Our customers stage programmed indoor flights in galleries and teaching labs, lighting fluorescent markings on walls and floors.
They need a small caged quadcopter with a ring of ultraviolet lamps, flown by a computer.

1. Volume is 20,000 a year. It is a middle-priced product, so cost matters, but not above flying well.
2. At most 210 mm across the sides, 250 mm across the corners and 120 mm high. At most 125 g ready to fly.
3. Six minutes' flight, lamps lit, on our stocked pack: 3.8 V, 1.1 Ah, 25 g, 60 x 26 x 10.5 mm, tail 26.8 mm wide, ramped catch on top 0.85 mm proud. The pack is changed without tools and without removing any guard.
4. Light near 400 nm, from low on the machine, to both sides and the rear, with sources at most 18 mm apart. It must not flicker or go out with throttle, and must last 25 minutes between charges.
5. Forward 5 MP stills over at least 75 degrees, with no lamp in the picture.
6. Control over 2.4 GHz Wi-Fi; it holds position over a floor without satellites. One button must cut the motors whatever the flight software does.
7. The cage keeps the blades off walls and ceilings in slow contact: 2 N from the side, 3 N on top.
8. It withstands a 20 N thumb press at any rotor, 20 N push and pull on a charging plug, and 50 g landings.
9. All batteries charge in place from 5 V USB. Cage and lamps come off without a soldering iron.
10. Dry indoor use, 5 to 35 °C.
11. The maker has a general plastics and light-metal shop with a toolroom, machining, printing, presses and an assembly bench, and buys in circuit boards, wire goods, die-cut parts and catalogue components.

## Design

**What six minutes and 125 g ask**

1. **Mass first.** The pack is 25 g. Four small motors are 20 g, 29 lamps 8 g and a lamp cell 6 g, so 59 g is bought before any structure. I budget 114 g in all, a weight of 1.12 N or 0.28 N per rotor.

2. **Energy.** I allow 26 W. Six minutes takes 26 x 0.1 = 2.6 Wh of the pack's 3.8 x 1.1 = 4.2 Wh. The rest is a landing reserve, but sag may end the flight before it is used.

**Blades inside a 210 mm square**

3. **Propellers of 76.2 mm.** Two 101.6 mm propellers side by side take 203 mm before any gap or cage, so they do not fit. At 63.5 mm, the ideal hover power rises by 76.2/63.5, or 20 %. With hubs 87 mm apart across the machine and 81 mm along it, the blade circles clear each other by 10.8 and 4.8 mm.

4. **Direct drive by brushed coreless motors, 8.5 x 20 mm.** Brushless motors would need a three-phase bridge each; these need one transistor and a diode. I estimate 1.48 mN m at 18,100 rpm in a hover, against 2 mN m rated and 4 peak. Winding heat is 2.3² x 0.37 = 2 W. The motor's two plain bushes guide the shaft, so no other bearing is added; that the lower bush's end, against which the propeller pulls the rotor, stands the 0.44 N of full thrust at 3.8 V, and more on a fresh pack, is to be confirmed on a sample.

5. **Two trussed struts to each motor cup.** They form a triangle in plan, which resists twist and sideways load better than one bar. If one strut took the whole 20 N thumb press, the moment at its window would be about 20 x 35 = 700 N mm. Over 12 mm between chords that is 58 N, or about 17 MPa in the upper chord's 3.5 mm². Local bending round the window comes on top. A groove 1.5 mm wide under each inner strut hides two 0.7 mm motor leads.

**A cage that opens above the pack and below the blades**

6. **A full cage, not four hoops.** Hoops round the propellers guard the sides only, and the brief asks for ceilings too. A closed one-piece cage can neither be drawn from a simple mould nor take the aircraft. I split it at z = 30.3 mm, measured from the soles. The blades run at about 38 mm, so lifting the dome bares all four hubs.

7. **Polypropylene bars.** They are 1.4 to 3.6 mm wide and flex instead of cracking. Eight hooks join the halves. Each springs 0.55 mm over 4.6 mm: 1.5 x 0.9 x 0.55 / 4.6² = 3.5 % strain, which polypropylene stands. A stiff peg beside each hook locates the belts, so the hook only has to hold.

8. **The basket clips onto the motor cups.** These are the stiffest points outside the body. Each clip has a 0.45 mm lip over the cup's rim and a toe under the foot's collar. The rear bridge dips to z = 7.5, so the pack leaves between lamp ring and belt with the cage in place.

**Light that does not follow the throttle**

9. **A cell of its own for the lamps.** On the flight pack, 15 A through 50 milliohms drops 0.75 V. That leaves 3.05 V, below the lamps' 3.2 V, and they would go out at full throttle. A 300 mAh cell costs 6 g. At full charge each lamp takes (4.2 - 3.2)/51 = 19.6 mA and the ring 0.57 A, so it lasts 0.3/0.57 h = 32 minutes or more.

10. **29 lamps at 10.65 degrees, open at the nose.** The lens tips stand 16 mm apart and point 10 degrees down. The foremost lamps lie about 49 degrees off the camera's axis, outside its 41 degree half-angle. One more on each side would stand at about 33 degrees, in the picture. People will look into the ring, so its risk to eyes has to be classed to IEC 62471 before release.

11. **Two bare wires, not a circuit-board ring.** Over the same arc, a strip of board 5 mm wide and 0.8 mm thick weighs about 2.9 g; two 0.6 mm brass wires weigh 1.9 g and let the downwash through. Supports are at most 54 mm apart. In a 50 g landing the wires see a bending stress of about 80 MPa, at their free ends, if they share the load. Hard brass springs back from that and from handling, where soft copper would stay bent.

**The body round the pack**

12. **The pack slides in from the rear, under a sprung strap.** The belly is needed for sensors and cooling, the top for the lamp cell. The pack's wide tail stops it entering backwards, and its bevelled upper edges stop it entering upside down.

13. **One main board under the pack, parts down.** The floor camera and infrared pair look straight through the belly. A soft pad takes the processor's heat to an aluminium plate behind the vents. The power button drops a latch that removes the motors' gate drive, independently of the processor.

14. **The lamp's charging socket faces the nose** and is reached through the dome's front arch. Its board sits on foam tape. Ribs under the canopy carry the plug's push to the strap and its pull to the nose.

**Making**

- Frame, canopy, belly cover and button: moulded PC-ABS, stiff and tough in 1 mm walls. The frame needs a slide on each of its four sides for windows and openings; the canopy and cover part at their rims.
- Feet: moulded TPE, stretched over spigots.
- Propellers: moulded PA6, in two hands. The clockwise pair and its arms carry a raised dash against mix-ups.
- Motor sleeves: moulded PA6. Their slots are open at the foot, so a two-plate tool forms them.
- Light guide: moulded clear PC.
- Dome and basket: moulded PP, each in a two-plate tool whose parting follows the bars, so bars are rounded and hooks and clips drafted. Glue doesn't hold on PP, so the dome's warning label is PP film, laid in the tool, where it fuses with the crown.
- Heat plate: stamped aluminium, anodised.
- Conductors: bent tinned brass, soldered to the lamps by hand on a jig.
- Boards: etched and assembled FR4. Barometer pad and tape: die-cut foam.
- Bought: motors, pack, cell, lamps, cameras, sockets, thermal pad, warning label, screws and tie.

**Assembly and service**

1. Press motors into the frame, lay their leads in the grooves, and push on the feet.
2. Fit light guide and front camera. Screw in the main board, solder the leads, plug in the camera's flat cable, and lay in the button.
3. Put plate and pad into the belly cover; fix it with four screws. Snap on the canopy.
4. Clip on the basket. Lay the tested lamp ring into six saddles and under four snap fingers, and add the tie.
5. Stick on the lamp board. Thread the two yellow feeds through the left arms, press them into their forks and plug them in. Plug in the cell, then stick it down.
6. Press the sleeves onto the motor cans and the propellers onto the shafts, hook on the dome, slide in the pack.

For service the dome peels off. With the feeds unplugged and drawn back through the left arms, and the tie undone, ring and basket follow without an iron.

**Check against the brief**

| Need | Verdict |
|---|---|
| 210 / 250 / 120 mm | Met: 192, about 232, about 105 |
| 125 g | Open: the 114 g estimate leaves 11 g for the finger bars; weigh the first build |
| Six minutes | Likely missed: energy suffices, but sag may end flight at about five, and sooner with the sleeves keeping heat in and the finger bars on. Weight or hover power must come down, or the pack must change: will the buyer accept a shorter flight, or stock a pack that sags less? |
| Pack change | Met as drawn, with the cage on: the pack passes 1.3 mm under the belt and 2.9 mm over the lamps. The finger bars must leave that way free |
| Lamp spacing, direction, 25 minutes | Met: 16 mm, open only ahead, 32 minutes |
| No flicker | Met by the separate cell |
| Camera, 75 degrees, no lamp in view | Met: 5 MP, 82.6 degrees; cage bars do cross the picture |
| Wi-Fi and position hold | Provided; to be tested |
| Motor cut | To be tested: the latch is there to remove the gate drive |
| 2 N side touch | To be tested: at the softest place I estimate 0.27 N/mm, so the smallest gap of 9.4 mm closes at 0.27 x 9.4 = 2.5 N. With its sides 3 mm closer in, the cage would be a little stiffer, at 0.3 N/mm, but the gap of 6.4 mm would close at 1.9 N |
| 3 N on top | To be tested; the crown is over 50 mm above the hubs |
| 20 N at a rotor | To be tested |
| 20 N on charging plugs | To be tested; the foam tape is the doubt |
| 50 g landing | Wires met by calculation; the whole to be tested |
| USB charging in place | To be tested: the flight pack's plug has to be threaded in past the lamp ring |
| Removal without an iron | Met |
| Indoor use, 5 to 35 °C | To be tested at both ends; the motors are the hot spot, and in the cold the pack sags more and the cage is less tough |
| Cost, 20,000 a year | Not costed: tools, bought parts and the hand soldering, 58 lamp joints to a ring, have to be priced and the bench time planned |

Of these weak spots I accept the last; the first must be cured, the second tested, and the third worked out again with the finger bars on:

- The cage stops slow touches, not crashes, and its openings admit a hand. Finer bars below the blades must keep fingers off them on the way to the pack and the power button; their spacing, and what they take in grams and thrust, have to be worked out. Bars all round would eat up the 12 % of thrust left at 125 g and shut out the lamp's charging plug, so for the other openings a label on the dome's crown warns to keep hands and faces away until the blades stand still. Whether a label is enough there stays open until a risk assessment shows it; if not, those openings need bars too, and with them more thrust and another way in for the plug.
- Motor cans may reach 70 to 90 °C, too hot to touch. A slotted plastic sleeve 12 mm wide stands about 1 mm clear of each can's upper part, on four ribs. The four weigh 1 g. Whether enough heat still gets out, and whether the ribs keep their grip on a hot can, has to be tested.
- With hot windings and a pack at 3.5 V, I estimate a thrust of only 1.23 times the weight. At 125 g that falls to 1.23 x 114/125 = 1.12, before the sleeves' heat and the finger bars take their share.
- The lamps dim as their cell empties: at 3.7 V each takes about half its full current.

The model that follows still has the unguarded ways to pack and button. They hold up its release, and so does the flight time, on which the buyer has yet to answer.

design.py (build123d, millimetres) builds the pieces and their assembly, and ends with product, the parts list, where each made piece names the folder of its shop programs. Its other words: bodies: what moves as one, the first standing still; joins: how the copies of a body hold; joints: a tree, each at 0 in the pose drawn; holds_by: the pair that keeps a setting, or hand, or load; stops: copies that meet at the end of a range; followers: pushed along until they touch; cables: drawn only; order: each copy with the way it comes from, and how far; show: about six seconds of the product at work; in_place: wound, tied or threaded where it sits; yearly: how many are made in a year; spec: the ratings, loads, sizes and flows of such a product; drives: what moves each axis; balances: it walks, flies, swims or balances. Part 1 of 2:

FILE: design.py
"""Caged quadcopter with an ultraviolet LED ring. +y is the nose, z = 0 the soles of the feet."""
import functools
import math

from build123d import *


UP = (Align.CENTER, Align.CENTER, Align.MIN)
DRAFT = 1
LATCH_PLAY = 0.2  # under every barb: the scatter of two mouldings
SIDES = (1, -1)

# Rotors: name, place, hand (1 turns anticlockwise from above), blade angle
MOTOR_X, MOTOR_Y = 43.5, 40.5
ROTORS = [("front right", (1, 1), 1, 100), ("front left", (-1, 1), -1, 160), ("rear left", (-1, -1), 1, 100), ("rear right", (1, -1), -1, 160)]
MOTOR_D, MOTOR_L, MOTOR_Z = 8.5, 20, 12.3
SHAFT_D, SHAFT_OUT = 1, 4.7
CAN_WALL, STEM_D, BUSH_D, BUSH_L, STEM_Z, END_CAP_H = 0.3, 2.6, 2, 2, 5.5, 3.2  # inside of the motor
MAGNET_D, MAGNET_L, WINDING_D, WINDING_WALL = 6.4, 13, 7.6, 0.45
SLEEVE_D, SLEEVE_WALL, SLEEVE_Z, SLEEVE_RIM = 12, 0.7, 21.9, 0.7  # it keeps fingers off the hot can, above the basket's clip
SLEEVE_RIB, SLEEVE_SLOTS = (3.4, 1), (8, 2.2, 8.5)  # inner radius and width; number, width and height
PROP_D, HUB_D, HUB_H, HUB_Z, HUB_BORE_DEPTH = 76.2, 4.4, 8.1, 32.9, 4.4
HUB_BORE, HUB_CRUSH_D = 1.02, SHAFT_D - 0.2  # three ribs in the bore, which the shaft flattens
BLADE_Z = 4.9
# radius, leading edge, trailing edge, pitch angle, thickness
BLADE = [(1.2, 1.3, -1.3, 22, 1.3), (4, 1.9, -2.6, 24, 1.05), (8, 2.7, -5.3, 21, 0.85), (12, 3, -6.1, 17, 0.75), (18, 2.8, -5.4, 12, 0.7),
         (26, 2.3, -3.8, 8.5, 0.66), (32, 1.9, -2.8, 7, 0.63), (PROP_D / 2, 1.5, -1.9, 5.5, 0.62)]  # the pitch that hovers 114 g on the least torque
BLADE_CAMBER, BLADE_TIP = 0.055, 1
BLADE_WALL, BLADE_LAND, BLADE_BEVELS = 0.62, 0.25, (0.25, 0.55)  # the least wall that nylon fills, bevelled to a land at both edges
MARK, MARK_R = (0.8, 1.8, 0.3), 4.6  # a raised dash on the clockwise propellers' roots and on the arms that take them

# Frame. A contour is: height, half width, tail, nose, sweep of the nose, nose corner, tail corner, hollow of the tail
SEAM, PARTING, FLOOR_Z, FLOOR_TOP, RIM, WAIST_TOP = 12.5, 13.5, 14.3, 15.4, 26.8, 28.3
HALF_W, INNER_W, TAIL, NOSE = 16.2, 14.9, -30, 38
SEAM_LINE = (SEAM, HALF_W, TAIL, 35.5, 3.5, 4, 1.5, 1)
RIM_LINE = (RIM, 16.05, -29.8, NOSE, 6.5, 5, 1.5, 1)
HULL = [SEAM_LINE, (PARTING, HALF_W, TAIL, 35.7, 3.7, 4, 1.5, 1), RIM_LINE]
BAY = [(FLOOR_TOP, INNER_W, -28.5, 34.8, 3.9, 3, 0.6, 0.8), (RIM + 2, 15.05, -28.7, 37.1, 6.6, 4, 0.6, 0.8)]
CHIN_Z, CHIN_Y = 10.8, (25.3, 26.8)  # the seam steps down round the nose
BOARD_ROOM = [(CHIN_Z - 0.3, INNER_W + 0.05, -28.7, 33.85, 3.2, 3, 0.6, 0.9), (FLOOR_Z, INNER_W, -28.6, 33.8, 3.2, 3, 0.6, 0.9)]
NOTCH_X, NOTCH_Y, NOTCH_FLARE, NOTCH_WALL = 8.7, -26.4, 32, 1  # floor and belly are cut back under the battery's nail grip
TUNNEL_W, TUNNEL_TOP, STRAP_TOP, STRAP_Y, STRAP_TONGUE = 26.3, 26.2, 27.45, (-23, -18), (6.6, -26.6)
CATCH_SLOT, CATCH_Y = (5, 1.8), -24.3
FLOOR_WINDOWS = [(0, -9, 17, 18), (0, 11.5, 15, 15)]  # x, y, width, length
BULKHEAD_Y, BULKHEAD_T = 29.8, 1
WAIST_X, WAIST_Y, WAIST_TAIL = 17.3, 9.6, -14.5
PANEL = [(-6.4, 14.9), (6.4, 14.9), (7, 26.9), (-7, 26.9)]
SIDE_WINDOW_TOP = 24
SIDE_WINDOW = [(-4.1, 16.3), (4.1, 16.3), (4.8, SIDE_WINDOW_TOP), (-4.8, SIDE_WINDOW_TOP)]
TAB_Z, TAB_Y = 9.4, (6.2, 7.8)
CUP_D, CUP_DRAFT, CUP_Z, CUP_PARTING, CUP_TOP, CUP_BORE = 11.2, 1.5, 10, 11, 20.5, (MOTOR_D - 0.1, MOTOR_D + 0.1)  # the wall grips in the seat's lower half, the straight ribs all the way up
CRUSH_RIBS, CRUSH_D = 6, MOTOR_D - 0.2  # sharp ribs along the seat, which the can flattens
SPIGOT_D, SPIGOT_BORE, SPIGOT_L, SPIGOT_BEAD = 7.2, 5, 4.5, 0.15
# Each arm is two trussed struts: root, aim in the cup, height at the root, direction of the window
STRUTS = {"inner": ((16, 8.2), (44.8, 39.2), 28, (1, 0)), "corner": ((15.4, 29), (42.7, 42.5), 26.3, (0, 1))}
STRUT_T, STRUT_END_TOP, CHORD_W, CHORD_H, WEB_T = 2.3, 19.4, 3.5, 2.3, 1.2
# Openings in the struts: start, margin at the cup, margins above and below, sunk only to the web
STRUT_OPENINGS = {"inner": [(3.6, 1.9, 1.2, 0.3, True), (7.5, 3.4, 2.5, 0.7, False)], "corner": [(4.6, 1.9, 2, 0.25, False)]}
CHORD_X = (16.5, 39)  # the lower chords fall from the seam to the cups between these
GROOVE_W, GROOVE_H = 1.5, 1.5
FOOT_D, FOOT_SOLE, FOOT_FLAT, FOOT_COLLAR = 10.8, 8.4, 0.5, 8.8

# Screws: thread-forming, two diameters deep in their bosses
SCREW_D, SCREW_PILOT, SCREW_CLEAR, SCREW_HEAD, BOSS_D = 1.4, 1.1, 1.6, 2.7, 3.2
COVER_SCREWS = [(s * x, y) for x, y in ((13.3, -18.5), (12.3, 30)) for s in SIDES]
COVER_SEAT, COVER_BOSS_TOP, COVER_SCREW_L = 9.7, 10.7, 4
BOARD_SCREWS, BOARD_SCREW_D, BOARD_SCREW_L, BOARD_PILOT, BOARD_SCREW_HEAD = [(-11, 23), (11, -22.8)], 1.2, 3, 0.95, 2.3
BOARD_PEGS, PEG_D = [(-x, y) for x, y in BOARD_SCREWS], 1.4
BOARD_RESTS, REST_D = [(s * 11.5, 0) for s in SIDES], 1.4  # posts behind the switch and the charging socket
PILOT_SKIN = 0.4  # it closes the board screws' holes toward the battery

# Belly cover
BELLY_Z = 6.9
BELLY = [(BELLY_Z, 11.1, -22, 30, 1.2, 2.5, 2, 0.3), (7.6, 11.9, -24.8, 31.8, 2, 3, 2, 0.5), (8, 14.4, -26, 32.8, 2.6, 3.5, 2, 0.6), (9, 15.6, -27.6, 34, 3.1, 4, 2, 0.8), SEAM_LINE]
BELLY_ROOM = [(BELLY_Z + 1, 10.6, -21.8, 29.6, 1.2, 2, 1.2, 0.3), (8.55, 11.4, -24.4, 31.3, 2, 2.4, 1.2, 0.5), (9, 14, -25.6, 32.2, 2.6, 2.8, 1.2, 0.6),
              (9.6, 14.65, -26.6, 33.1, 3, 3, 1.2, 0.8), (SEAM + 0.5, 15.27, -29.1, 34.6, 3.4, 3, 0.8, 1)]
VENTS, VENT_PITCH, VENT_W, VENT_EDGE, VENT_Y = 7, 3, 1.45, 10.1, (-4.6, 28)
SENSOR_Y, IR_X, IR_HOLE, OVAL = -12.6, 7, 5.9, (20.6, 6.6)
SPREADER, SPREADER_Y, SPREADER_Z, SPREADER_T = (24, 33), 11.7, 8.95, 0.46
SPREADER_PEGS, SPREADER_NOTCH, SPREADER_CORNER = [(10.9, 14), (-10.9, 14)], 1.3, 2
SPREADER_STEP = (-10.2, 4.6)  # its rear left corner is cut away round the charging socket
SPREADER_SEATS = [(1, 0), (-1, 6.4), *((s, y) for s in SIDES for y in (SPREADER_PEGS[0][1], 24))]  # side, y

# Canopy
CANOPY_TOP = 30.5
CANOPY_RIM = (RIM, 16.05, -29.2, NOSE, 6.5, 5, 1.2, 0.1)
CANOPY = [(RIM + 0.8, 16, -29.1, NOSE - 0.1, 6.5, 5, 1.2, 0.1), (28.95, 15.3, -25, 35.2, 5.3, 5, 1.2, 0.1), (CANOPY_TOP, 11.2, -15, 26, 2.6, 3.6, 1.2, 0.1)]
CANOPY_ROOM = [(RIM - 0.1, 15.1, -28.1, 37, 6.4, 4.2, 0.6, 0.1), (27.95, 14.5, -24.2, 34.4, 5.1, 4.3, 0.6, 0.1), (CANOPY_TOP - 1.1, 11, -14.9, 25.8, 2.6, 3.4, 0.6, 0.1)]
FLANK_AT, FLANK_SLOPE, FLANK_T = (16, 27.5), 35, 1  # a flat bevel along each side, which meets the top in a crease
CANOPY_NOTCH = [(-7, -22.8), (-9.2, -31), (9.2, -31), (7, -22.8)]
HOOK_X, HOOK_T, HOOK_W, HOOK_BARB = 14.8, 0.9, 5, 0.6
THRUST_RIB, THRUST_RIB_X = (1, 6), (6, 9.5)
NOSE_RIB = [(31, 25.6), (35.5, 25.6), (35.7, RIM), (36.2, RIM), (36.2, 27.3), (30.9, 29.4)]  # y and height

# Flight battery, 1 cell, 3.8 V, 1.1 Ah
BATTERY, BATTERY_FRONT = (26, 60, 10.5), 29.7
BATTERY_TAIL = (26.8, 6.5)  # too wide for the tunnel, so the pack cannot go in back to front
BATTERY_BEVEL = 1.8  # on its upper edges, so it cannot go in upside down
BATTERY_CATCH = 0.55  # it lifts the strap by this much, up ramps at both ends
NAIL_GRIP, NAIL_GRIP_END = (13, 2, 0.9), 1.1
LABEL, LABEL_END = (23, 50.5, 0.15), 4.8
PLUG_X, PLUG_Y, PLUG_PITCH, PLUG_BLADE, PLUG_SLOT = -4.4, 25.4, 2.2, (0.8, 2.5, 2.6), 3.2
PLUG_BASE, PLUG_PINS = (6.8, 8.2), (24.7, 22.5)  # two solder pins to each blade, set back behind the camera's socket
PLUG_POLES = {pole: PLUG_X + k * PLUG_PITCH for pole, k in (("plus", 1), ("thermistor", 0), ("minus", -1))}

# Main board, its parts facing down
BOARD_Z, BOARD_T, BOARD_W, BOARD_Y, BOARD_TONGUE = 11.8, 0.8, 28.4, (-25.2, 27.6), (10.2, 32.2)
BOARD_TOP = BOARD_Z + BOARD_T
BOARD_EAR, LEAD_NOTCH = 14.7, (12.2, 4.9, 8.3)  # ears carry socket and switch; the motor leads come down through the notches beside them
MOTOR_PADS, MOTOR_PAD = [(9.8, 5.7), (9.8, 7.5)], (2.6, 1.4)  # plus and switched lead, mirrored to each corner
ANTENNA_PAD = (7.9, -23.8)
PROCESSOR_AT, PROCESSOR = (0, 16), (8, 8, 1.1)
RADIO_AT, SHIELD, SHIELD_T = (0, -20.15), (13, 9, 1.5), 0.15
SHIELD_FEET = [*((sx * 5.5, sy * (SHIELD[1] - SHIELD_T) / 2, 2.2, 0.6) for sx in SIDES for sy in SIDES), *((s * (SHIELD[0] - SHIELD_T) / 2, 0, 0.6, 2) for s in SIDES)]  # x, y and size of each land
BARO_AT, BARO_PAD, BARO_HOLE = (6, 0), (5.8, 5.8, 3), 3.5  # a baffle, not a seal: the spreader squeezes it by a fifth
THERMAL_PAD = (8, 8, 1.3)  # drawn squeezed, from 1.75
USB = (7.5, 5, 2.45)  # shell of a micro USB B socket; its mouth is 6.9 x 1.85
USB_X = -15.75
SWITCH_X, SWITCH, SWITCH_TRAVEL = 11.3, (2.6, 4.6, 1.8), 0.25
BUTTON, BUTTON_GAP = (6, 2.1), 0.3  # at rest it stands clear of the plunger
BUTTON_TRAVEL = BUTTON_GAP + SWITCH_TRAVEL
PLUNGER, PLUNGER_OUT = (2, 2, 1), 1
EYE_Z, EYE_D, CAMERA = 20.5, 7, (8.5, 2.4)
FLEX_W, FLEX_Y, FLEX_SOCKET_AT, FLEX_SOCKET = 6.6, 32.7, (0, 28.3), (7.8, 3.2, 1)  # the front camera's flat cable, 21 ways at 0.3, and its socket in line with it
GUIDE_X, GUIDE_W, GUIDE_H, GUIDE_Y = -7, 1.4, 2.2, 31.8

# Cage. Ribs are given as (radius, height) in their upright planes
BELT_SIDE, BELT_CORNER, BELT_ROUND, BELT_T, BELT_H, BELT_Z = 95, 82.4, 9, 1.8, 2.2, 30.3
BELT_SLOPE = [(85, BELT_Z), (101, BELT_Z), (117.2, BELT_Z - 2.4)]  # top of the basket's belt, by radius
CROWN_D, CROWN_Z, CROWN_T = 34, 98, 1.7
WARNING_D, WARNING_T = 28, 0.15  # a printed label, moulded flush into the crown inside the roots of the ribs
TIE_Z, TIE_R = 68.6, 101
DOME_NODE, SPOKE_NODE = (37.5, 104.4), (31, 104.2)
CORNER_RIB = [(15.5, CROWN_Z), (22, 100), (29, 102.8), DOME_NODE, (47, 103.8), (59, 100.8), (70, 95.3), (85.2, 85.8), (94.7, 77.5), (TIE_R, TIE_Z), (107.8, 56), (112.5, 43), (114.2, 31)]
ARCH_TOP = (61.6, 96.2)
SPOKE = [(15.5, CROWN_Z), (18, 98.5), (22.5, 101.2), SPOKE_NODE, (44, 103.4), (53, 100.3), ARCH_TOP]
ARCH_TIE = (31.8, 83.7, TIE_Z)
ARCH = [(33.3, 92.2, 30.9), (33.2, 90.4, 43), (32.8, 87.5, 56), ARCH_TIE, (29, 77.8, 78.4), (25, 70.6, 87.3), (22, 65.3, 92.7), (19.2, 62.3, 95.3), (15, 61.6, 96), (8, *ARCH_TOP)]
ROUND, FLAT = 0.71, 0.78  # fullness of a bar's section; a bar is width, thickness, fullness
CORNER_BAR, ARCH_BAR, TIE_BAR, SPOKE_BAR, LIGHT_BAR = (3.6, 1.55, FLAT), (2.5, 1.45, FLAT), (2.6, 1.2, FLAT), (1.7, 1.25, FLAT), (1.5, 1.1, ROUND)
HOOP_R, HOOP_Z, HOOP_D = 79.4, 2.7, 2
BRIDGE_R, BRIDGE_Z, BRIDGE_W, BRIDGE_H, BRIDGE_DIP, DIP_X = 59.4, 17, 2.2, 1.7, 7.5, (13.4, 19)
SIDE_RIB_ANGLE = 20.3
SIDE_RIB = [(97.9, 29.2), (96.7, 20), (94.5, 12), (90.1, 5.6), (84.3, 2.7), (HOOP_R, HOOP_Z - 0.05), (72, 5.6), (65.5, 11.1), (BRIDGE_R + 0.3, BRIDGE_Z + 0.15)]
LOW_CORNER_RIB = [(114.3, 27.2), (112.8, 20), (107.8, 11.5), (98.4, 4.5), (88, 1.3), (HOOP_R, HOOP_Z)]
LOW_BAR, CLIP_STAY = (2, 2.2, ROUND), (1.4, 1.9, ROUND)
CLIP_T, CLIP_Z, CLIP_PARTING, CLIP_GAP, CLIP_LIP, CLIP_BOSS = 1.2, 11.5, 16.6, 125, 0.45, (4.6, 2.2, 7.9)
STAY_Z, BOSS_PARTING = 13.8, 12.9
TOE_Z, TOE_W = 7.5, 2.4  # the stop at the foot of each clip
CATCH_AT, CATCH_W, CATCH_T, CATCH_BRIDGE = 26.5, 2.6, 0.9, 1  # each hook hangs from a bridge on top of the belt and springs over 4.6 mm
CATCH_BARB, CATCH_RAMP, CATCH_ROOM = 0.6, 0.35, 0.8  # a hook's barb, the fall of its back, by which it peels open, and the room behind the hook
EYE_WINDOW, EYE_RIM = (5.2, CATCH_ROOM + CATCH_T + 0.05), 1.1
CATCH_PEG, CATCH_PLAY = 1.4, 0.1  # beside each hook a stiff peg fills the eye and locates the belts
CATCH_X, CATCH_PEG_X = (CATCH_W - EYE_WINDOW[0]) / 2 + 0.2, (EYE_WINDOW[0] - CATCH_PEG) / 2 - 0.2

# Lamp
LEDS, LED_PITCH, LED_TILT, LED_R, LED_Z = 29, 10.65, 10, 78.1, 9.6  # the lower conductor is pressed onto the clips' stays
LED_D, LED_L, LED_FLANGE, LED_FLANGE_T, LED_LEAD, LED_LEAD_PITCH, LED_FOOT = 5, 8.6, 5.8, 1, 0.5, 2.54, 2.6
WIRE_D, WIRE_BACK = 0.6, 2.7  # the conductors are hard-drawn brass under their tin, and spring back where copper would stay bent
RING_SPAN = (LEDS - 1) * LED_PITCH + 4
RING_START = 270 - RING_SPAN / 2
GREEN_TIE = 265
FINGER_ANGLE, FINGER_W, FINGER_T, FINGER_LIP, FINGER_ROOT = 44.4, 1.3, 0.9, 0.6, (77.2, 4.3)  # between each pair of stays a finger snaps over that conductor
FINGER_WEB = (2.3, 1.3)  # from the finger's middle to each stay
SADDLE_W, SADDLE_T, SADDLE_ROOT = 1.2, 0.8, 4.2  # a saddle on each side rib under the ring, behind the lamps
SADDLE_ANGLES = [quarter + s * SIDE_RIB_ANGLE for quarter in (180, 270, 0) for s in SIDES]
FEED_D, FEED_GRIP_ANGLES, FEED_GRIP, FEED_SLOT = 1.3, {"plus": 150, "minus": 211}, (3.2, 1.8, 1.9), 1.1  # forks under the left bridge pinch the feeds
CELL, CELL_Y, TAPE_W, TAPE_T = (25, 25, 5), 1, 22, 0.5
LAMP_BOARD, LAMP_BOARD_Y = (TAPE_W, 14, 1), 21.3  # charger, slide switch, transistor and sockets
LAMP_NOTCH = (7.3, -0.6)  # its rear right corner is cut away, where the feeds dive under the blades
TAPE_Y = (CELL_Y - CELL[1] / 2 + 1, LAMP_BOARD_Y + 3.7)
CHARGE_AT, CHARGE_SOCKET, CHARGE_MOUTH, CHARGE_TONGUE = (0, 4), (8.94, 6.8, 3.26), (8.34, 6.2, 2.56), (6.69, 4.45, 0.7)  # USB Type-C receptacle
CELL_SOCKET_AT, CELL_SOCKET, CELL_PLUG, CELL_PITCH = (-2.2, -3.75), (4.3, 5.4, 1.4), (3.7, 4, 1.15), 1.2  # JST ACH, three poles
CELL_POLES, CELL_LEAD_X = {"plus": 1, "minus": 0, "thermistor": -1}, -9.4  # pins 1 to 3 of plug and socket, in pitches toward the nose
FEED_SOCKETS_AT, FEED_SOCKET, FEED_KEYS = {"plus": (3.9, -2.3), "minus": (3.9, -5.2)}, (4.8, 2.5, 1.9), {"plus": 1, "minus": -1}
FEED_PLUG, FEED_PLUG_GRIP = (3.8, 1.9, 1.5), (0.8, 2.3, 1.7)  # small enough to thread through the arms' windows


def polar(r, angle, z=0.0):
    return Vector(r * math.cos(math.radians(angle)), r * math.sin(math.radians(angle)), z)


def lean(height, angle=DRAFT):
    return height * math.tan(math.radians(angle))


def contour(z, half, tail, nose, sweep, nose_corner, tail_corner, hollow):
    """The body's outline in plan at one height."""
    with BuildSketch(Plane.XY.offset(z)) as plan:
        with BuildLine():
            Line((half, tail), (half, nose - sweep))
            ThreePointArc((half, nose - sweep), (0, nose), (-half, nose - sweep))
            Line((-half, nose - sweep), (-half, tail))
            ThreePointArc((-half, tail), (0, tail + hollow), (half, tail))
        make_face()
        fillet(plan.vertices().sort_by(Axis.Y)[-2:], nose_corner)
        fillet(plan.vertices().sort_by(Axis.Y)[:2], tail_corner)
    return plan.sketch.face()


def shell_body(contours, ruled=True):
    with BuildPart() as part:
        loft([contour(*c) for c in contours], ruled=ruled)
    return part.part


def outline(plane, points, corner=0.0):
    """A polygon with rounded corners on a plane."""
    with BuildSketch(plane) as sketch:
        with BuildLine():
            Polyline(*points, close=True)
        make_face()
        if corner:
            fillet(sketch.vertices(), corner)
    return sketch.sketch.face()


def prism(plane, points, length, corner=0.0):
    return Solid.extrude(outline(plane, points, corner), plane.z_dir * length)


def four_ways(shape):
    """A shape of the front right quarter and its three mirror images."""
    left = shape.mirror(Plane.YZ)
    return [shape, left, left.mirror(Plane.XZ), shape.mirror(Plane.XZ)]


# ---------------------------------------------------------------- airframe

def chord_z(x):
    """Underside of the arms' lower chords."""
    return SEAM + (CUP_Z - SEAM) * (x - CHORD_X[0]) / (CHORD_X[1] - CHORD_X[0])


def strut_line(kind):
    root, aim = (Vector(p) for p in STRUTS[kind][:2])
    way = (aim - root).normalized()
    return root, way, (aim - root).length - 4.3


def strut_point(kind, s, across=0.0, z=None):
    """A place s along a strut, on the underside of its chord unless z is given."""
    root, way, _ = strut_line(kind)
    p = root + way * s
    return p + Vector(-way.Y, way.X) * across + Vector(0, 0, chord_z(p.X) if z is None else z)


def strut_top(kind, s):
    return STRUTS[kind][2] + (STRUT_END_TOP - STRUTS[kind][2]) * s / strut_line(kind)[2]


def strut_bar(kind, start, end, low, high, width, taper=0.0):
    """A bar along a strut between the heights low(s) and high(s), that wide at the seam's height, its sides leaning in by taper."""
    root, way, _ = strut_line(kind)
    side = Plane(root, x_dir=way, z_dir=(way.Y, -way.X, 0))
    half = [(width / 2 - lean(z - SEAM, taper), z) for z in (0, 32)]
    with BuildPart() as part:
        add(prism(side.offset(-5), [(start, low(start)), (end, low(end)), (end, high(end)), (start, high(start))], 10))
        add(prism(Plane(root - way * 10, x_dir=(-way.Y, way.X, 0), z_dir=way), half + [(-t, z) for t, z in half[::-1]], 70), mode=Mode.INTERSECT)
    return part.part


def chord_height(kind, rise):
    return lambda s: strut_point(kind, s).Z + rise


def strut(kind):
    """A drafted plate on a wider lower chord."""
    end = strut_line(kind)[2] + 0.8
    return [strut_bar(kind, -1, end, chord_height(kind, 0.05), chord_height(kind, CHORD_H), CHORD_W),
            strut_bar(kind, -1, end, chord_height(kind, 1), lambda s: strut_top(kind, s), STRUT_T, DRAFT)]


def cup_pin(low, high, z, height):
    return Solid.make_cone(low, high, height, Plane((MOTOR_X, MOTOR_Y, z)))


def strut_groove(kind, grow=0.0):
    """The open groove under a chord; an inner strut's runs on under the cup, up to the spigot."""
    end = strut_line(kind)[2] + (3.4 if kind == "inner" else -1.5)
    with BuildPart() as groove:
        add(strut_bar(kind, -3, end, lambda s: 4, chord_height(kind, GROOVE_H + grow), GROOVE_W + 2 * grow, DRAFT))
        add(cup_pin(SPIGOT_D / 2 + 0.05 - grow, SPIGOT_D / 2 + 0.25 - grow, 3, 11), mode=Mode.SUBTRACT)
    return groove.part


def lead_pocket():
    """A pocket in the motor's shoulder, which lets the leads into the groove"""
    end = strut_line("inner")[2]
    with BuildPart() as pocket:
        add(strut_bar("inner", end - 2, end + 3.4, lambda s: CUP_Z + 0.25, lambda s: MOTOR_Z + 0.5, GROOVE_W + 0.2, -DRAFT))
        add(cup_pin(MOTOR_D / 2 - 0.17, MOTOR_D / 2 - 0.07, CUP_Z, 3), mode=Mode.INTERSECT)
    return pocket.part


def strut_pockets(kind, reach=5.0):
    """The sunk panel and the window of a strut, which open toward the side or the end of the body."""
    _, way, length = strut_line(kind)
    pull = Vector(STRUTS[kind][3])
    face = math.copysign(1, Vector(-way.Y, way.X).dot(pull))
    pockets = []
    for start, margin, over, under, sunk in STRUT_OPENINGS[kind]:
        low, end = chord_height(kind, CHORD_H + under), length - margin
        corners = [(start, low(start)), (end, low(end)), (end, strut_top(kind, end) - over), (start + over / 2, strut_top(kind, start + over / 2) - over)]
        depth = WEB_T - STRUT_T / 2 if sunk else -STRUT_T / 2 - 0.25
        floor = Face(Wire.make_polygon([strut_point(kind, s, face * depth, z) for s, z in corners]))
        pockets.append(Solid.extrude(floor.fillet_2d(0.6, floor.vertices()), pull * reach))
    return pockets


def side_pockets(reach=3.0):
    """The sunk panel and the window in the right flank."""
    return [prism(Plane.YZ.offset(HALF_W - 0.05), PANEL, reach, 0.5), prism(Plane.YZ.offset(INNER_W - 0.3), SIDE_WINDOW, reach + 1.5, 0.8)]


def nose_holes(reach=6.0):
    """Openings for the camera and the light guide."""
    start = BULKHEAD_Y + BULKHEAD_T + CAMERA[1] + 0.3
    eye = Solid.make_cylinder(EYE_D / 2, reach, Plane((0, start + 1.3, EYE_Z), z_dir=(0, 1, 0)))
    w, low, top = GUIDE_W / 2 + 0.1, EYE_Z - GUIDE_H / 2 - 0.02, EYE_Z + GUIDE_H / 2 + 0.2
    return [eye, prism(Plane.XZ.offset(-start), [(GUIDE_X - w, low), (GUIDE_X + w, low), (GUIDE_X + w, top), (GUIDE_X - w, top)], -reach)]


def tunnel_mouth(reach=2.0):
    """The battery's way in: a mouth for its wide tail, and under the strap a throat with bevelled upper corners."""
    with BuildPart() as mouth:
        for start, width, bevel in ((STRAP_Y[1] + 0.5, TUNNEL_W, BATTERY_BEVEL), (STRAP_Y[0] - 0.3, BATTERY_TAIL[0] + 0.2, 0.1)):
            ends = []
            for y in (start, TAIL - reach):
                grow = lean(STRAP_Y[1] + 0.5 - y, 0.55)
                x, low, top = width / 2 + grow, FLOOR_TOP - grow, TUNNEL_TOP + grow
                right = [(x, low), (x, top - bevel), (x - bevel, top)]
                ends.append(outline(Plane.XZ.offset(-y), right + [(-u, z) for u, z in right[::-1]]))
            loft(ends, ruled=True)
    return mouth.part


def tail_notch(low, top, grow=0.0, draft=DRAFT, reach=8.0):
    """The finger's way to the battery's nail grip, grown by a wall; it narrows upward by the draft."""
    ends, flare = [], math.radians(NOTCH_FLARE)
    for z in (low, top):
        out = grow - lean(z - SEAM, draft)
        x, y = NOTCH_X + out * math.tan(math.pi / 4 - flare / 2), NOTCH_Y + out
        right = [(x, y), (x + 4.6 * math.tan(flare), y - 4.6), (x + 4.6 * math.tan(flare) + lean(reach), y - reach)]
        ends.append(outline(Plane.XY.offset(z), right + [(-u, v) for u, v in right[::-1]], 0.8 + grow))
    with BuildPart() as notch:
        loft(ends, ruled=True)
    return notch.part


def chin_zone(back=0.0, down=0.0, reach=22.0):
    """Where the frame reaches below the seam."""
    rise = (CHIN_Y[1] - CHIN_Y[0]) / (SEAM - CHIN_Z)
    points = [(CHIN_Y[0] - back - rise, SEAM + 1), (CHIN_Y[1] - back, CHIN_Z - down), (CHIN_Y[1] + reach, CHIN_Z - down), (CHIN_Y[1] + reach, SEAM + 1)]
    return prism(Plane.YZ.offset(-reach), points, 2 * reach)


def between_flanks(depth=0.0):
    """What lies that deep under the canopy's two bevels."""
    x, z = FLANK_AT[0], FLANK_AT[1] - depth / math.cos(math.radians(FLANK_SLOPE))
    right = [(x + 2, RIM - 5), (x + 2, z - lean(2, FLANK_SLOPE)), (x - 8, z + lean(8, FLANK_SLOPE))]
    return prism(Plane.XZ.offset(-50), right + [(-u, v) for u, v in right[::-1]], 100)


def arm_mark():
    """The dash on top of a corner strut, beside the cup."""
    start = strut_line("corner")[2] - 5
    return strut_bar("corner", start, start + MARK[0], lambda s: strut_top("corner", s) - 0.5, lambda s: strut_top("corner", s) + MARK[2], MARK[1], DRAFT)


def motor_cup():
    with BuildPart() as cup:
        with BuildSketch(Plane.XZ):
            top = CUP_D / 2 - lean(CUP_TOP - CUP_PARTING, CUP_DRAFT)
            Polygon((0, CUP_Z - SPIGOT_L), (SPIGOT_D / 2 - 0.4, CUP_Z - SPIGOT_L), (SPIGOT_D / 2, CUP_Z - SPIGOT_L + 0.7),
                    (SPIGOT_D / 2 - SPIGOT_BEAD, CUP_Z - SPIGOT_L + 1.2), (SPIGOT_D / 2, CUP_Z), (CUP_D / 2, CUP_Z),
                    (CUP_D / 2, CUP_PARTING), (top, CUP_TOP), (0, CUP_TOP), align=None)
        revolve(axis=Axis.Z)
    return cup.part.moved(Location((MOTOR_X, MOTOR_Y, 0)))


def motor_seat():
    """The seat for the can, with its lead-in, crush ribs and shoulder, and the way out for the leads."""
    with BuildPart() as seat:
        with BuildSketch(Plane.XZ):
            Polygon((0, 0), (SPIGOT_BORE / 2 + lean(MOTOR_Z), 0), (SPIGOT_BORE / 2, MOTOR_Z), (CUP_BORE[0] / 2, MOTOR_Z), (CUP_BORE[1] / 2, CUP_TOP - 0.3),
                    (CUP_BORE[1] / 2 + 0.2, CUP_TOP + 0.1), (0, CUP_TOP + 0.1), align=None)
        revolve(axis=Axis.Z)
        with BuildPart(mode=Mode.PRIVATE) as ridge:
            loft([outline(Plane.XY.offset(z), [(crest, -w), (crest + 0.4, -w - 0.23), (crest + 0.4, w + 0.23), (crest, w)])
                  for z, crest, w in ((MOTOR_Z, CRUSH_D / 2, 0.1), (CUP_TOP - 1.1, CRUSH_D / 2, 0.02), (CUP_TOP - 0.35, CUP_BORE[1] / 2 + 0.05, 0.02))], ruled=True)
        add([ridge.part.rotate(Axis.Z, 35 + k * 360 / CRUSH_RIBS) for k in range(CRUSH_RIBS)], mode=Mode.SUBTRACT)
    return seat.part.moved(Location((MOTOR_X, MOTOR_Y, 0)))


def waist():
    """The raised middle of the right flank, between the roots of the inner struts, and the tab under it."""
    rise = WAIST_TOP - PARTING
    with BuildPart() as part:
        add(prism(Plane.YZ.offset(INNER_W - 1), [(-WAIST_Y, PARTING), (WAIST_Y, PARTING), (WAIST_Y - lean(rise), WAIST_TOP), (-WAIST_Y + lean(rise), WAIST_TOP)], 5))
        add(prism(Plane.XZ.offset(-20), [(INNER_W, PARTING), (WAIST_X, PARTING), (WAIST_X - lean(rise), WAIST_TOP), (INNER_W, WAIST_TOP)], 40), mode=Mode.INTERSECT)
        add(prism(Plane.YZ.offset(INNER_W), [(WAIST_TAIL, RIM - 0.1), (1 - WAIST_Y, RIM - 0.1), (1 - WAIST_Y, WAIST_TOP), (WAIST_TAIL + 3, WAIST_TOP)], RIM_LINE[1] - INNER_W - 0.01))
    with BuildPart() as tab:
        add(prism(Plane.YZ.offset(INNER_W - 1), [(-TAB_Y[0], TAB_Z), (TAB_Y[0], TAB_Z), (TAB_Y[1], SEAM), (-TAB_Y[1], SEAM)], 5))
        add(prism(Plane.XZ.offset(-20), [(INNER_W + 0.06, TAB_Z), (HALF_W - 0.2, TAB_Z), (HALF_W, SEAM), (INNER_W + 0.02, SEAM)], 40), mode=Mode.INTERSECT)
    return [part.part, tab.part]


@functools.cache
def make_frame():
    with BuildPart() as frame:
        add([shell_body(HULL), shell_body(BELLY) & chin_zone()])
        for piece in waist():
            add([piece, piece.mirror(Plane.YZ)])
        for shape in (*strut("inner"), *strut("corner"), motor_cup()):
            add(four_ways(shape))
        add([mark for mark, (_, _, hand, _) in zip(four_ways(arm_mark()), ROTORS) if hand < 0])
        add([shell_body(BAY), shell_body(BOARD_ROOM) - tail_notch(SEAM - 3, FLOOR_TOP, NOTCH_WALL, -DRAFT), *four_ways(motor_seat())], mode=Mode.SUBTRACT)
        add(tail_notch(SEAM - 1, FLOOR_TOP + 0.1), mode=Mode.SUBTRACT)

        # strap over the battery, with the slot for its catch
        ends = [(-INNER_W - 0.3, TUNNEL_TOP - BATTERY_BEVEL), (INNER_W + 0.3, TUNNEL_TOP - BATTERY_BEVEL), (INNER_W + 0.3, RIM - 0.02), (INNER_W - 0.3, RIM - 0.02), (TUNNEL_W / 2 - 0.5, STRAP_TOP),
                (0.5 - TUNNEL_W / 2, STRAP_TOP), (0.3 - INNER_W, RIM - 0.02), (-INNER_W - 0.3, RIM - 0.02)]
        low, slant = TUNNEL_TOP - BATTERY_BEVEL, lean(STRAP_TOP - TUNNEL_TOP + BATTERY_BEVEL, 2 * DRAFT)
        section = [(STRAP_Y[0], low), (STRAP_Y[1], low), (STRAP_Y[1] - slant, STRAP_TOP), (STRAP_Y[0] + slant, STRAP_TOP)]
        add(prism(Plane.XZ.offset(-STRAP_Y[1]), ends, STRAP_Y[1] - STRAP_Y[0]) & prism(Plane.YZ.offset(-HALF_W), section, 2 * HALF_W))
        x, y = STRAP_TONGUE
        add(prism(Plane.XY.offset(TUNNEL_TOP), [(-x, y), (x, y), (x, STRAP_Y[0] + 1), (-x, STRAP_Y[0] + 1)], STRAP_TOP - TUNNEL_TOP, 0.8))
        with BuildSketch(Plane.XY.offset(FLOOR_TOP - 0.1)):  # cheeks that carry the strap and guide the battery
            with Locations(*[(s * (TUNNEL_W / 4 + INNER_W / 2), sum(STRAP_Y) / 2) for s in SIDES]):
                Rectangle(INNER_W - TUNNEL_W / 2 + 0.8, STRAP_Y[1] - STRAP_Y[0] + 0.3)
        extrude(amount=TUNNEL_TOP - FLOOR_TOP + 0.2, taper=DRAFT)
        with Locations((0, CATCH_Y, TUNNEL_TOP - 0.1)):
            Box(*CATCH_SLOT, 2, align=UP, mode=Mode.SUBTRACT)
        add(tunnel_mouth(), mode=Mode.SUBTRACT)
        with Locations((0, TAIL, TUNNEL_TOP - 0.1)):
            Box(BATTERY_TAIL[0] + 0.2, 5.4, 2, align=UP, mode=Mode.SUBTRACT)

        with BuildSketch(Plane.XY.offset(FLOOR_TOP - 0.1)):  # front guides, and the bulkhead with the camera's pocket
            with Locations(*[(s * (TUNNEL_W / 2 + 1.1), y) for s in SIDES for y in (7.4, 22)]):
                Rectangle(2.3, 1.2)
            with Locations((0, BULKHEAD_Y + BULKHEAD_T / 2)):
                Rectangle(CAMERA[0] + 2.6, BULKHEAD_T + 0.2)
            with Locations(*[(s * (CAMERA[0] / 2 + 0.7), BULKHEAD_Y + 1.9) for s in SIDES]):
                Rectangle(1.2, 3)
        extrude(amount=8, taper=DRAFT)

        with BuildSketch(Plane.XY.offset(FLOOR_Z - 0.1)):  # openings in the floor
            for x, y, w, l in FLOOR_WINDOWS:
                with Locations((x, y)):
                    RectangleRounded(w, l, 2)
            with Locations((PLUG_X, PLUG_Y)):
                Rectangle(PLUG_BASE[0] + 0.4, PLUG_BASE[1] + 0.4)
            with Locations((GUIDE_X, GUIDE_Y - 0.1)):
                Rectangle(2.4, 2.2)
            with Locations((0, FLEX_Y)):
                Rectangle(FLEX_W + 0.8, 1.2)
        extrude(amount=FLOOR_TOP - FLOOR_Z + 0.2, mode=Mode.SUBTRACT)

        for places, foot in ((COVER_SCREWS, COVER_BOSS_TOP), (BOARD_SCREWS + BOARD_PEGS, BOARD_TOP)):
            with Locations(*[(x, y, foot) for x, y in places]):
                Cone(BOSS_D / 2, BOSS_D / 2 + 0.06, FLOOR_Z - foot + 0.1, align=UP)
        with Locations(*[(x, y, BOARD_TOP) for x, y in BOARD_RESTS]):
            Cone(REST_D / 2, REST_D / 2 + 0.06, FLOOR_Z - BOARD_TOP + 0.1, align=UP)
        with Locations(*[(x, y, BOARD_Z - 0.2) for x, y in BOARD_PEGS]):
            Cone(PEG_D / 2 - 0.1, PEG_D / 2, BOARD_T + 0.2, align=UP)
        with Locations(*[(x, y, COVER_BOSS_TOP) for x, y in COVER_SCREWS]):
            Cylinder(SCREW_PILOT / 2, FLOOR_Z - COVER_BOSS_TOP, align=UP, mode=Mode.SUBTRACT)
        with Locations(*[(x, y, BOARD_TOP) for x, y in BOARD_SCREWS]):
            Cylinder(BOARD_PILOT / 2, FLOOR_TOP - PILOT_SKIN - BOARD_TOP, align=UP, mode=Mode.SUBTRACT)

        # notches for the charging socket and the button
        with Locations((-HALF_W, 0, TAB_Z - 1)):
            Box(3, USB[0] + 0.5, BOARD_Z + 1.1 - TAB_Z, align=UP, mode=Mode.SUBTRACT)
        with Locations((HALF_W, 0, TAB_Z - 1)):
            Box(3, BUTTON[0] + 0.4, BOARD_Z + 1 - TAB_Z, align=UP, mode=Mode.SUBTRACT)

        add(four_ways(strut_groove("inner")) + four_ways(strut_groove("corner"))[2:], mode=Mode.SUBTRACT)
        add(four_ways(lead_pocket()), mode=Mode.SUBTRACT)
        for kind in STRUTS:
            for pocket in strut_pockets(kind):
                add(four_ways(pocket), mode=Mode.SUBTRACT)
        for pocket in side_pockets():
            add([pocket, pocket.mirror(Plane.YZ)], mode=Mode.SUBTRACT)
        add(nose_holes(), mode=Mode.SUBTRACT)
    return frame.part


@functools.cache
def make_belly_cover():
    skin = shell_body(BELLY)
    with BuildPart() as cover:
        add(skin)
        add(shell_body(BELLY_ROOM) - tail_notch(BELLY_Z, SEAM + 1, NOTCH_WALL), mode=Mode.SUBTRACT)
        with Locations(*[(x, y, BELLY_Z) for x, y in COVER_SCREWS]):
            Cone(SCREW_HEAD / 2 + 1.1, SCREW_HEAD / 2 + 1, COVER_BOSS_TOP - BELLY_Z, align=UP)
        with Locations((0, (SENSOR_Y - OVAL[1] / 2 - 1 + VENT_Y[0]) / 2, BELLY_Z + 0.5)):  # backing of the sensor recess
            Box(OVAL[0] + 2, VENT_Y[0] - SENSOR_Y + OVAL[1] / 2 + 1, 0.95, align=UP)
        with Locations(*[(s * IR_X, SENSOR_Y, BELLY_Z + 0.5) for s in SIDES]):  # light baffles
            Cylinder(IR_HOLE / 2 + 0.9, 2.3, align=UP)
        with Locations(*[(s * (SPREADER[0] / 2 - 0.4), y, BELLY_Z + 0.8) for s, y in SPREADER_SEATS]):
            Box(2.8, 2.4, SPREADER_Z - BELLY_Z - 0.8, align=UP)
        with Locations(*[(x, y, SPREADER_Z) for x, y in SPREADER_PEGS]):
            Cone(0.55, 0.45, 1, align=UP)
        add(skin, mode=Mode.INTERSECT)

        with BuildSketch(Plane.XY.offset(BELLY_Z - 0.1)) as slots:
            with Locations((0, (SENSOR_Y + VENT_Y[1]) / 2)):
                RectangleRounded(2 * VENT_EDGE, VENT_Y[1] - SENSOR_Y, 2.2)
                with GridLocations(VENT_PITCH, 0, VENTS - 1, 1):
                    Rectangle(VENT_PITCH - VENT_W, 50, mode=Mode.SUBTRACT)
            with Locations((0, SENSOR_Y)):
                Rectangle(30, OVAL[1] - 0.6, mode=Mode.SUBTRACT)
        extrude(amount=0.55, mode=Mode.SUBTRACT)
        with BuildSketch(Plane.XY.offset(BELLY_Z)):
            add(slots.sketch_local)
            with Locations((0, VENT_Y[0])):
                Rectangle(30, 30, align=(Align.CENTER, Align.MAX), mode=Mode.SUBTRACT)
        extrude(amount=1.7, mode=Mode.SUBTRACT)
        with BuildSketch(Plane.XY.offset(BELLY_Z - 0.1)):
            with Locations((0, SENSOR_Y)):
                SlotOverall(*OVAL)
        extrude(amount=0.4, mode=Mode.SUBTRACT)
        with Locations(*[(s * IR_X, SENSOR_Y, BELLY_Z) for s in SIDES]):
            Cylinder(IR_HOLE / 2, 4, align=UP, mode=Mode.SUBTRACT)
        with Locations((0, SENSOR_Y, BELLY_Z + 0.25)):
            Cone(2.35, 1.1, 0.7, align=UP, mode=Mode.SUBTRACT)
            Cylinder(1.1, 3, align=UP, mode=Mode.SUBTRACT)
        with Locations(*[(x, y, BELLY_Z) for x, y in COVER_SCREWS]):
            Cylinder(SCREW_HEAD / 2 + 0.1, COVER_SEAT - BELLY_Z, align=UP, mode=Mode.SUBTRACT)
            Cylinder(SCREW_CLEAR / 2, 6, align=UP, mode=Mode.SUBTRACT)
        # notches for the frame's tabs and chin, and under the battery
        add(prism(Plane.YZ.offset(-20), [(-TAB_Y[0] - 0.1, TAB_Z - 0.2), (TAB_Y[0] + 0.1, TAB_Z - 0.2), (TAB_Y[1] + 0.75, SEAM + 1), (-TAB_Y[1] - 0.75, SEAM + 1)], 40), mode=Mode.SUBTRACT)
        add([chin_zone(back=0.15), tail_notch(BELLY_Z - 1, SEAM + 1)], mode=Mode.SUBTRACT)
    return cover.part


@functools.cache
def make_canopy():
    with BuildPart() as canopy:
        add([shell_body([CANOPY_RIM, CANOPY[0]]), shell_body(CANOPY, ruled=False)])
        add(between_flanks(), mode=Mode.INTERSECT)
        add(shell_body(CANOPY_ROOM, ruled=False) & between_flanks(FLANK_T), mode=Mode.SUBTRACT)
        add(prism(Plane.XY.offset(RIM - 1), CANOPY_NOTCH, 6, 1.2), mode=Mode.SUBTRACT)
        with BuildSketch(Plane.XY.offset(RIM - 1)):  # the flanks narrow between the frame's raised sides
            Polygon((HOOK_X, WAIST_TAIL + 0.6), (HOOK_X + 3, WAIST_TAIL - 3), (HOOK_X + 3, WAIST_Y + 3), (HOOK_X, WAIST_Y + 0.2), align=None)
            mirror(about=Plane.YZ)
        extrude(amount=6, mode=Mode.SUBTRACT)
        catch = SIDE_WINDOW_TOP - LATCH_PLAY
        hook = [(HOOK_X, 28), (HOOK_X - HOOK_T - 0.06, 28.4), (HOOK_X - HOOK_T, catch - 1.6), (HOOK_X - 0.2, catch - 1.6), (HOOK_X + HOOK_BARB, catch - 0.3), (HOOK_X + HOOK_BARB, catch), (HOOK_X, catch)]
        for s in SIDES:
            add(prism(Plane.XZ.offset(-HOOK_W / 2), [(s * x, z) for x, z in hook], HOOK_W))
        with BuildSketch(Plane.XY.offset(TUNNEL_TOP)):  # ribs that bear against the strap when the lamp's charging plug is pushed in
            with Locations(*[(s * x, STRAP_Y[1]) for s in SIDES for x in THRUST_RIB_X]):
                Rectangle(*THRUST_RIB, align=(Align.CENTER, Align.MIN))
        extrude(amount=3.6, taper=-DRAFT)
        with BuildPart():  # and ribs that bear against the nose when it is pulled out
            with BuildSketch(Plane.XY.offset(NOSE_RIB[0][1])):
                with GridLocations(2 * THRUST_RIB_X[0], 0, 2, 1):
                    Rectangle(THRUST_RIB[0], 2 * NOSE)
            extrude(amount=4, taper=-DRAFT)
            add(prism(Plane.YZ.offset(-HALF_W), NOSE_RIB, 2 * HALF_W), mode=Mode.INTERSECT)
        # posts that keep the battery and the camera from lifting, and two more that locate the nose
        with Locations(*[(s * 8, 14, TUNNEL_TOP) for s in SIDES]):
            Cone(0.6, 0.7, 3.6, align=UP)
        with Locations((0, BULKHEAD_Y + BULKHEAD_T + 1.3, EYE_Z + CAMERA[0] / 2 + 0.3)):
            Cone(0.6, 0.7, 4.1, align=UP)
        with Locations(*[(s * 14.2, 26, RIM - 1.5) for s in SIDES]):
            Cone(0.6, 0.7, 2.7, align=UP)
    return canopy.part


@functools.cache
def make_foot():
    with BuildPart() as foot:
        Cone(FOOT_SOLE / 2, FOOT_D / 2, CUP_Z, align=UP)
        fillet(foot.edges().sort_by(Axis.Z)[0], 0.8)
        add(prism(Plane.XZ.offset(-5), [(FOOT_SOLE / 2 - FOOT_FLAT, 0), (9, 0), (9, FOOT_COLLAR), (FOOT_D / 2 - FOOT_FLAT - 0.15, FOOT_COLLAR)], 10), mode=Mode.SUBTRACT)
        with BuildSketch(Plane.XZ):  # socket, 0.4 tight on the spigot
            Polygon((0, 1.5), (2.4, 1.5), (SPIGOT_D / 2 - 0.6, CUP_Z - SPIGOT_L - 0.2), (SPIGOT_D / 2 - 0.3, CUP_Z - SPIGOT_L - 0.2), (SPIGOT_D / 2 - 0.24, CUP_Z - 0.5), (SPIGOT_D / 2 + 0.3, CUP_Z), (0, CUP_Z), align=None)
        revolve(axis=Axis.Z, mode=Mode.SUBTRACT)
    return foot.part


def make_motor_sleeve():
    """Four ribs grip the can and rest on its top; air passes between them and out through the slots, which are open at the foot."""
    can_top = MOTOR_Z + MOTOR_L - SLEEVE_Z
    height, outer, inner = can_top + SLEEVE_RIM, SLEEVE_D / 2, SLEEVE_D / 2 - SLEEVE_WALL
    rib_r, rib_w = SLEEVE_RIB
    count, wide, high = SLEEVE_SLOTS
    slot = [(-wide / 2, -0.1), (wide / 2, -0.1), (wide / 2 - lean(high), high), (lean(high) - wide / 2, high)]
    with BuildPart() as sleeve:
        Cone(outer, outer - lean(height), height, align=UP)
        Cone(inner, inner - lean(height), height, align=UP, mode=Mode.SUBTRACT)
        with PolarLocations(rib_r, 4):
            Box(outer - 0.5 - rib_r, rib_w, height, align=(Align.MIN, Align.CENTER, Align.MIN))
        Cone(MOTOR_D / 2 + 0.07, MOTOR_D / 2 - 0.07, can_top, align=UP, mode=Mode.SUBTRACT)
        add([prism(Plane.YZ.offset(4.6), slot, 2).rotate(Axis.Z, (k + 0.5) * 360 / count) for k in range(count)], mode=Mode.SUBTRACT)
    return sleeve.part


def blade_point(row, f, rise=0.0):
    """A place on the camber line of a blade section: f is 0 at the leading edge and 1 at the trailing edge."""
    r, lead, trail, pitch, _ = row
    y = lead + (trail - lead) * f
    return Vector(r, y, BLADE_Z + y * math.tan(math.radians(pitch)) + 4 * BLADE_CAMBER * (lead - trail) * f * (1 - f) + rise)


def blade_section(row):
    """A cambered plate with a short nose and a longer tail."""
    nose, tail = (bevel / (row[1] - row[2]) for bevel in BLADE_BEVELS)
    stations = ((0, BLADE_LAND), (nose, BLADE_WALL), (0.45, row[4]), (1 - tail, BLADE_WALL), (1, BLADE_LAND))
    upper, lower = ([blade_point(row, f, s * t / 2) for f, t in stations] for s in SIDES)
    with BuildLine() as section:
        ThreePointArc(*upper[1:4])
        Polyline(upper[3], upper[4], lower[4], lower[3])
        ThreePointArc(*lower[3:0:-1])
        Polyline(lower[1], lower[0], upper[0], upper[1])
    return Face(section.wire())


@functools.cache
def blade_solid():
    with BuildPart() as blade:
        loft([blade_section(row) for row in BLADE])
    return blade.part


def rounded_blade():
    tip, lead, trail = BLADE[-1][:3]
    with BuildPart() as blade:
        add(blade_solid())
        with BuildSketch():
            with Locations((tip + 0.03, (lead + trail) / 2)):
                Rectangle(2 * BLADE_TIP - 0.1, 10)
                RectangleRounded(5, lead - trail + 0.3, BLADE_TIP, align=(Align.MAX, Align.CENTER), mode=Mode.SUBTRACT)
        extrude(amount=HUB_H, mode=Mode.SUBTRACT)
    return blade.part


@functools.cache
def make_propeller_ccw():
    with BuildPart() as propeller:
        with BuildSketch(Plane.XZ):
            with BuildLine():
                r, shoulder = HUB_D / 2, HUB_H - HUB_D / 2
                Polyline((0, HUB_H), (0, HUB_BORE_DEPTH), (HUB_BORE / 2, HUB_BORE_DEPTH), (HUB_BORE / 2, 0.3), (HUB_BORE / 2 + 0.3, 0), (r - 0.4, 0), (r, BLADE_Z - 0.9), (r, shoulder))
                RadiusArc((r, shoulder), (0, HUB_H), -r)
            make_face()
        revolve(axis=Axis.Z)
        with BuildSketch(Plane.XY.offset(0.4)):
            with PolarLocations(HUB_CRUSH_D / 2, 3):
                Polygon((0, -0.07), (0.3, -0.3), (0.3, 0.3), (0, 0.07), align=None)
        extrude(amount=HUB_BORE_DEPTH - 0.4)
        add([rounded_blade(), rounded_blade().rotate(Axis.Z, 180)])
    return propeller.part


def make_propeller_cw():
    with BuildPart() as mark:
        add(blade_solid().moved(Location((0, 0, MARK[2]))))
        with Locations((MARK_R, -0.4, 0)):
            Box(*MARK[:2], HUB_H, align=UP, mode=Mode.INTERSECT)
    with BuildPart() as propeller:
        mirror([make_propeller_ccw(), mark.part, mark.part.rotate(Axis.Z, 180)], about=Plane.XZ)
    return propeller.part

def make_power_button():
    """Its origin is the middle of the face that bears on the switch; +x is outward."""
    with BuildPart() as button:
        with BuildSketch(Plane.YZ):
            RectangleRounded(BUTTON[0] + 2, BUTTON[1] + 0.1, 0.3)
        extrude(amount=0.95)
        with BuildSketch(Plane.YZ.offset(0.95)):
            RectangleRounded(*BUTTON, 0.7)
        extrude(amount=1.9, taper=1)
        chamfer(button.faces().sort_by(Axis.X)[-1].edges(), 0.2)
        with BuildSketch(Plane.YZ):  # legs that guide it beside the switch, between board and spreader
            with Locations(*[(s * (SWITCH[1] / 2 + 0.7), 0.09) for s in SIDES]):
                Rectangle(1.1, 2)
        extrude(amount=-3.6, taper=0.7)
    return button.part


def make_light_guide():
    """An L of clear plastic: the status lamp shines up into it, and a slanted face turns the light forward."""
    top, low = GUIDE_H / 2, FLOOR_TOP + 0.2 - EYE_Z
    with BuildPart() as guide:
        with BuildSketch(Plane.YZ):
            Polygon((-1, low), (1, low), (1, -top), (4.1, -top), (4.5, top), (0.8, top), (-1, top - 1.8), align=None)
        extrude(amount=GUIDE_W / 2, both=True)
    return guide.part


def spreader_outline():
    """Corners of the blank, each with its radius."""
    x, y, r = SPREADER[0] / 2, SPREADER[1] / 2, SPREADER_NOTCH / 2
    peg_x, peg_y, step_x, step_y = SPREADER_PEGS[0][0], SPREADER_PEGS[0][1] - SPREADER_Y, SPREADER_STEP[0], SPREADER_STEP[1] - SPREADER_Y
    side = [(x, peg_y - r, 0.3), (peg_x - r, peg_y - r, r - 0.05), (peg_x - r, peg_y + r, r - 0.05), (x, peg_y + r, 0.3), (x, y, SPREADER_CORNER)]
    return [(x, -y, SPREADER_CORNER), *side, *[(-u, v, corner) for u, v, corner in side[::-1]], (-x, step_y, 0.6), (step_x, step_y, 0.6), (step_x, -y, 0.6)]


def make_heat_spreader():
    with BuildPart() as spreader:
        with BuildSketch() as blank:
            Polygon(*[corner[:2] for corner in spreader_outline()], align=None)
            for x, y, radius in spreader_outline():
                fillet(blank.vertices().sort_by_distance((x, y))[0], radius)
        extrude(amount=SPREADER_T)
    return spreader.part


def pad(width, length, thickness):
    with BuildPart() as part:
        with BuildSketch():
            RectangleRounded(width, length, 1)
        extrude(amount=thickness)
    return part.part


def make_thermal_pad():
    return pad(*THERMAL_PAD)


def make_barometer_pad():
    """Open-cell foam round the barometer, between board and spreader: it keeps draught and light off the sensor."""
    with BuildPart() as part:
        add(pad(*BARO_PAD))
        Cylinder(BARO_HOLE / 2, BARO_PAD[2], align=UP, mode=Mode.SUBTRACT)
    return part.part


def make_main_board():
    """Drawn with its parts up; it is turned over about y in the aircraft."""
    with BuildPart() as board:
        with BuildSketch() as plan:
            half, (x, y), (floor, near, far) = BOARD_W / 2, BOARD_TONGUE, LEAD_NOTCH
            notch = [(BOARD_EAR, near), (floor, near), (floor, far), (half, far)]
            right = [(half - 1.2, BOARD_Y[0]), (half, BOARD_Y[0] + 1.2), *[(u, -v) for u, v in notch[::-1]], *notch,
                     (half, BOARD_Y[1] - 1), (half - 1, BOARD_Y[1]), (x, BOARD_Y[1]), (x, y - 1.6), (x - 1.6, y)]
            Polygon(*right, *[(-u, v) for u, v in right[::-1]], align=None)
            fillet([v for v in plan.vertices() if math.isclose(abs(v.X), floor) or math.dist((abs(v.X), v.Y), (x, BOARD_Y[1])) < 0.01], 0.8)
            with Locations(*[(u + math.copysign(1, u), v) for u, v in COVER_SCREWS[:2]]):
                SlotOverall(BOSS_D + 2.6, BOSS_D + 0.6, mode=Mode.SUBTRACT)
            with Locations(*[(-u, v) for u, v in BOARD_SCREWS + BOARD_PEGS]):
                Circle(SCREW_CLEAR / 2, mode=Mode.SUBTRACT)
        extrude(amount=BOARD_T)
    return board.part


# ---------------------------------------------------------------- cage

def bar_frames(path, count, across=None):
    """Planes along a bar: x lies across it, in the cage's surface."""
    frames = []
    for k in range(count):
        p, way = path @ (k / (count - 1)), path % (k / (count - 1))
        frames.append(Plane(p, x_dir=across or way.cross(p - Vector(0, 0, 15)), z_dir=way))
    return frames


def bar(path, size, across=None):
    """A bar of rounded section along a curve."""
    w, t, f = size[0] / 2, size[1] / 2, size[2]
    section = Wire([Edge.make_spline([Vector(u * w, v * t) for u, v in ((0, 1), (-f, f), (-1, 0), (-f, -f), (0, -1), (f, -f), (1, 0), (f, f))],
                                     periodic=True, parameters=list(range(9)))])
    frames = bar_frames(path, max(5, round(path.length / 4)), across)
    if path.geom_type == GeomType.LINE:
        return Solid.extrude(Face(frames[0] * Wire.make_ellipse(w, t)), path @ 1 - path @ 0)
    return Solid.make_loft([frame * section for frame in frames])


def rib(profile, angle, size):
    """A bar in the upright plane at that angle: its curve, size and cross direction."""
    return Edge.make_spline([polar(r, angle, z) for r, z in profile]), size, polar(1, angle + 90)


def turned(point, angle):
    return Vector(point).rotate(Axis.Z, angle)


def dome_bars():
    bars = []
    for quarter in range(0, 360, 90):
        bars += [rib(CORNER_RIB, quarter + 45, CORNER_BAR), rib(SPOKE, quarter, SPOKE_BAR)]
        arch = ARCH + [(-x, y, z) for x, y, z in ARCH[::-1]]
        bars.append((Edge.make_spline([turned(p, quarter) for p in arch]), ARCH_BAR, None))
        for s in SIDES:
            a, b = turned((s * ARCH_TIE[0], *ARCH_TIE[1:]), quarter), polar(TIE_R + 0.2, quarter + 90 - s * 44.25, TIE_Z)
            bars.append((Edge.make_three_point_arc(a, (a + b) / 2 + polar(1, quarter + 90 - s * 20), b), TIE_BAR, None))
            bars.append((Edge.make_line(polar(SPOKE_NODE[0], quarter + s * 0.5, SPOKE_NODE[1]), polar(DOME_NODE[0], quarter + s * 44, DOME_NODE[1])), LIGHT_BAR, None))
    return bars


def basket_bars():
    bars = []
    for quarter in range(0, 360, 90):
        bars += [rib(LOW_CORNER_RIB, quarter + 45, LOW_BAR), *(rib(SIDE_RIB, quarter + s * SIDE_RIB_ANGLE, LOW_BAR) for s in SIDES)]
    out = math.degrees(math.atan2(MOTOR_Y, MOTOR_X))
    for _, (sx, sy), _, _ in ROTORS:
        for s in SIDES:
            a, b = polar(HOOP_R - 0.55, 45 + s * 1.4, HOOP_Z - 0.15), Vector(MOTOR_X, MOTOR_Y, STAY_Z) + polar(CLIP_BOSS[2], out) + polar(1.65, out + s * 45)
            bars.append((Edge.make_line(*[Vector(sx * p.X, sy * p.Y, p.Z) for p in (a, b)]), CLIP_STAY, Vector(sy * (a - b).Y, -sx * (a - b).X)))
    return bars


def belt_plan(grow):
    """The rounded square of the belts, grown outward from their middle."""
    side, corner = BELT_SIDE + grow, BELT_CORNER + grow * 0.8
    with BuildSketch() as plan:
        with BuildLine():
            for quarter in range(0, 360, 90):
                ThreePointArc(*[turned(p, quarter) for p in ((corner, corner), (0, side), (-corner, corner))])
        make_face()
        fillet(plan.vertices(), BELT_ROUND + grow)
    return plan.sketch


def belt(z, height):
    with BuildPart() as part:
        with BuildSketch(Plane.XY.offset(z)):
            add(belt_plan(BELT_T / 2))
            add(belt_plan(-BELT_T / 2), mode=Mode.SUBTRACT)
        extrude(amount=height)
    return part.part


def catch_places():
    """Eight places on the inner face of the belts; y points outward."""
    sag = BELT_SIDE - BELT_CORNER
    radius = (BELT_CORNER ** 2 + sag ** 2) / (2 * sag)
    turn = math.degrees(math.asin(CATCH_AT / radius))
    return [Rot(0, 0, quarter) * Pos(0, BELT_SIDE - radius, BELT_Z) * Rot(0, 0, s * turn) * Pos(0, radius - BELT_T / 2, 0) for quarter in range(0, 360, 90) for s in SIDES]
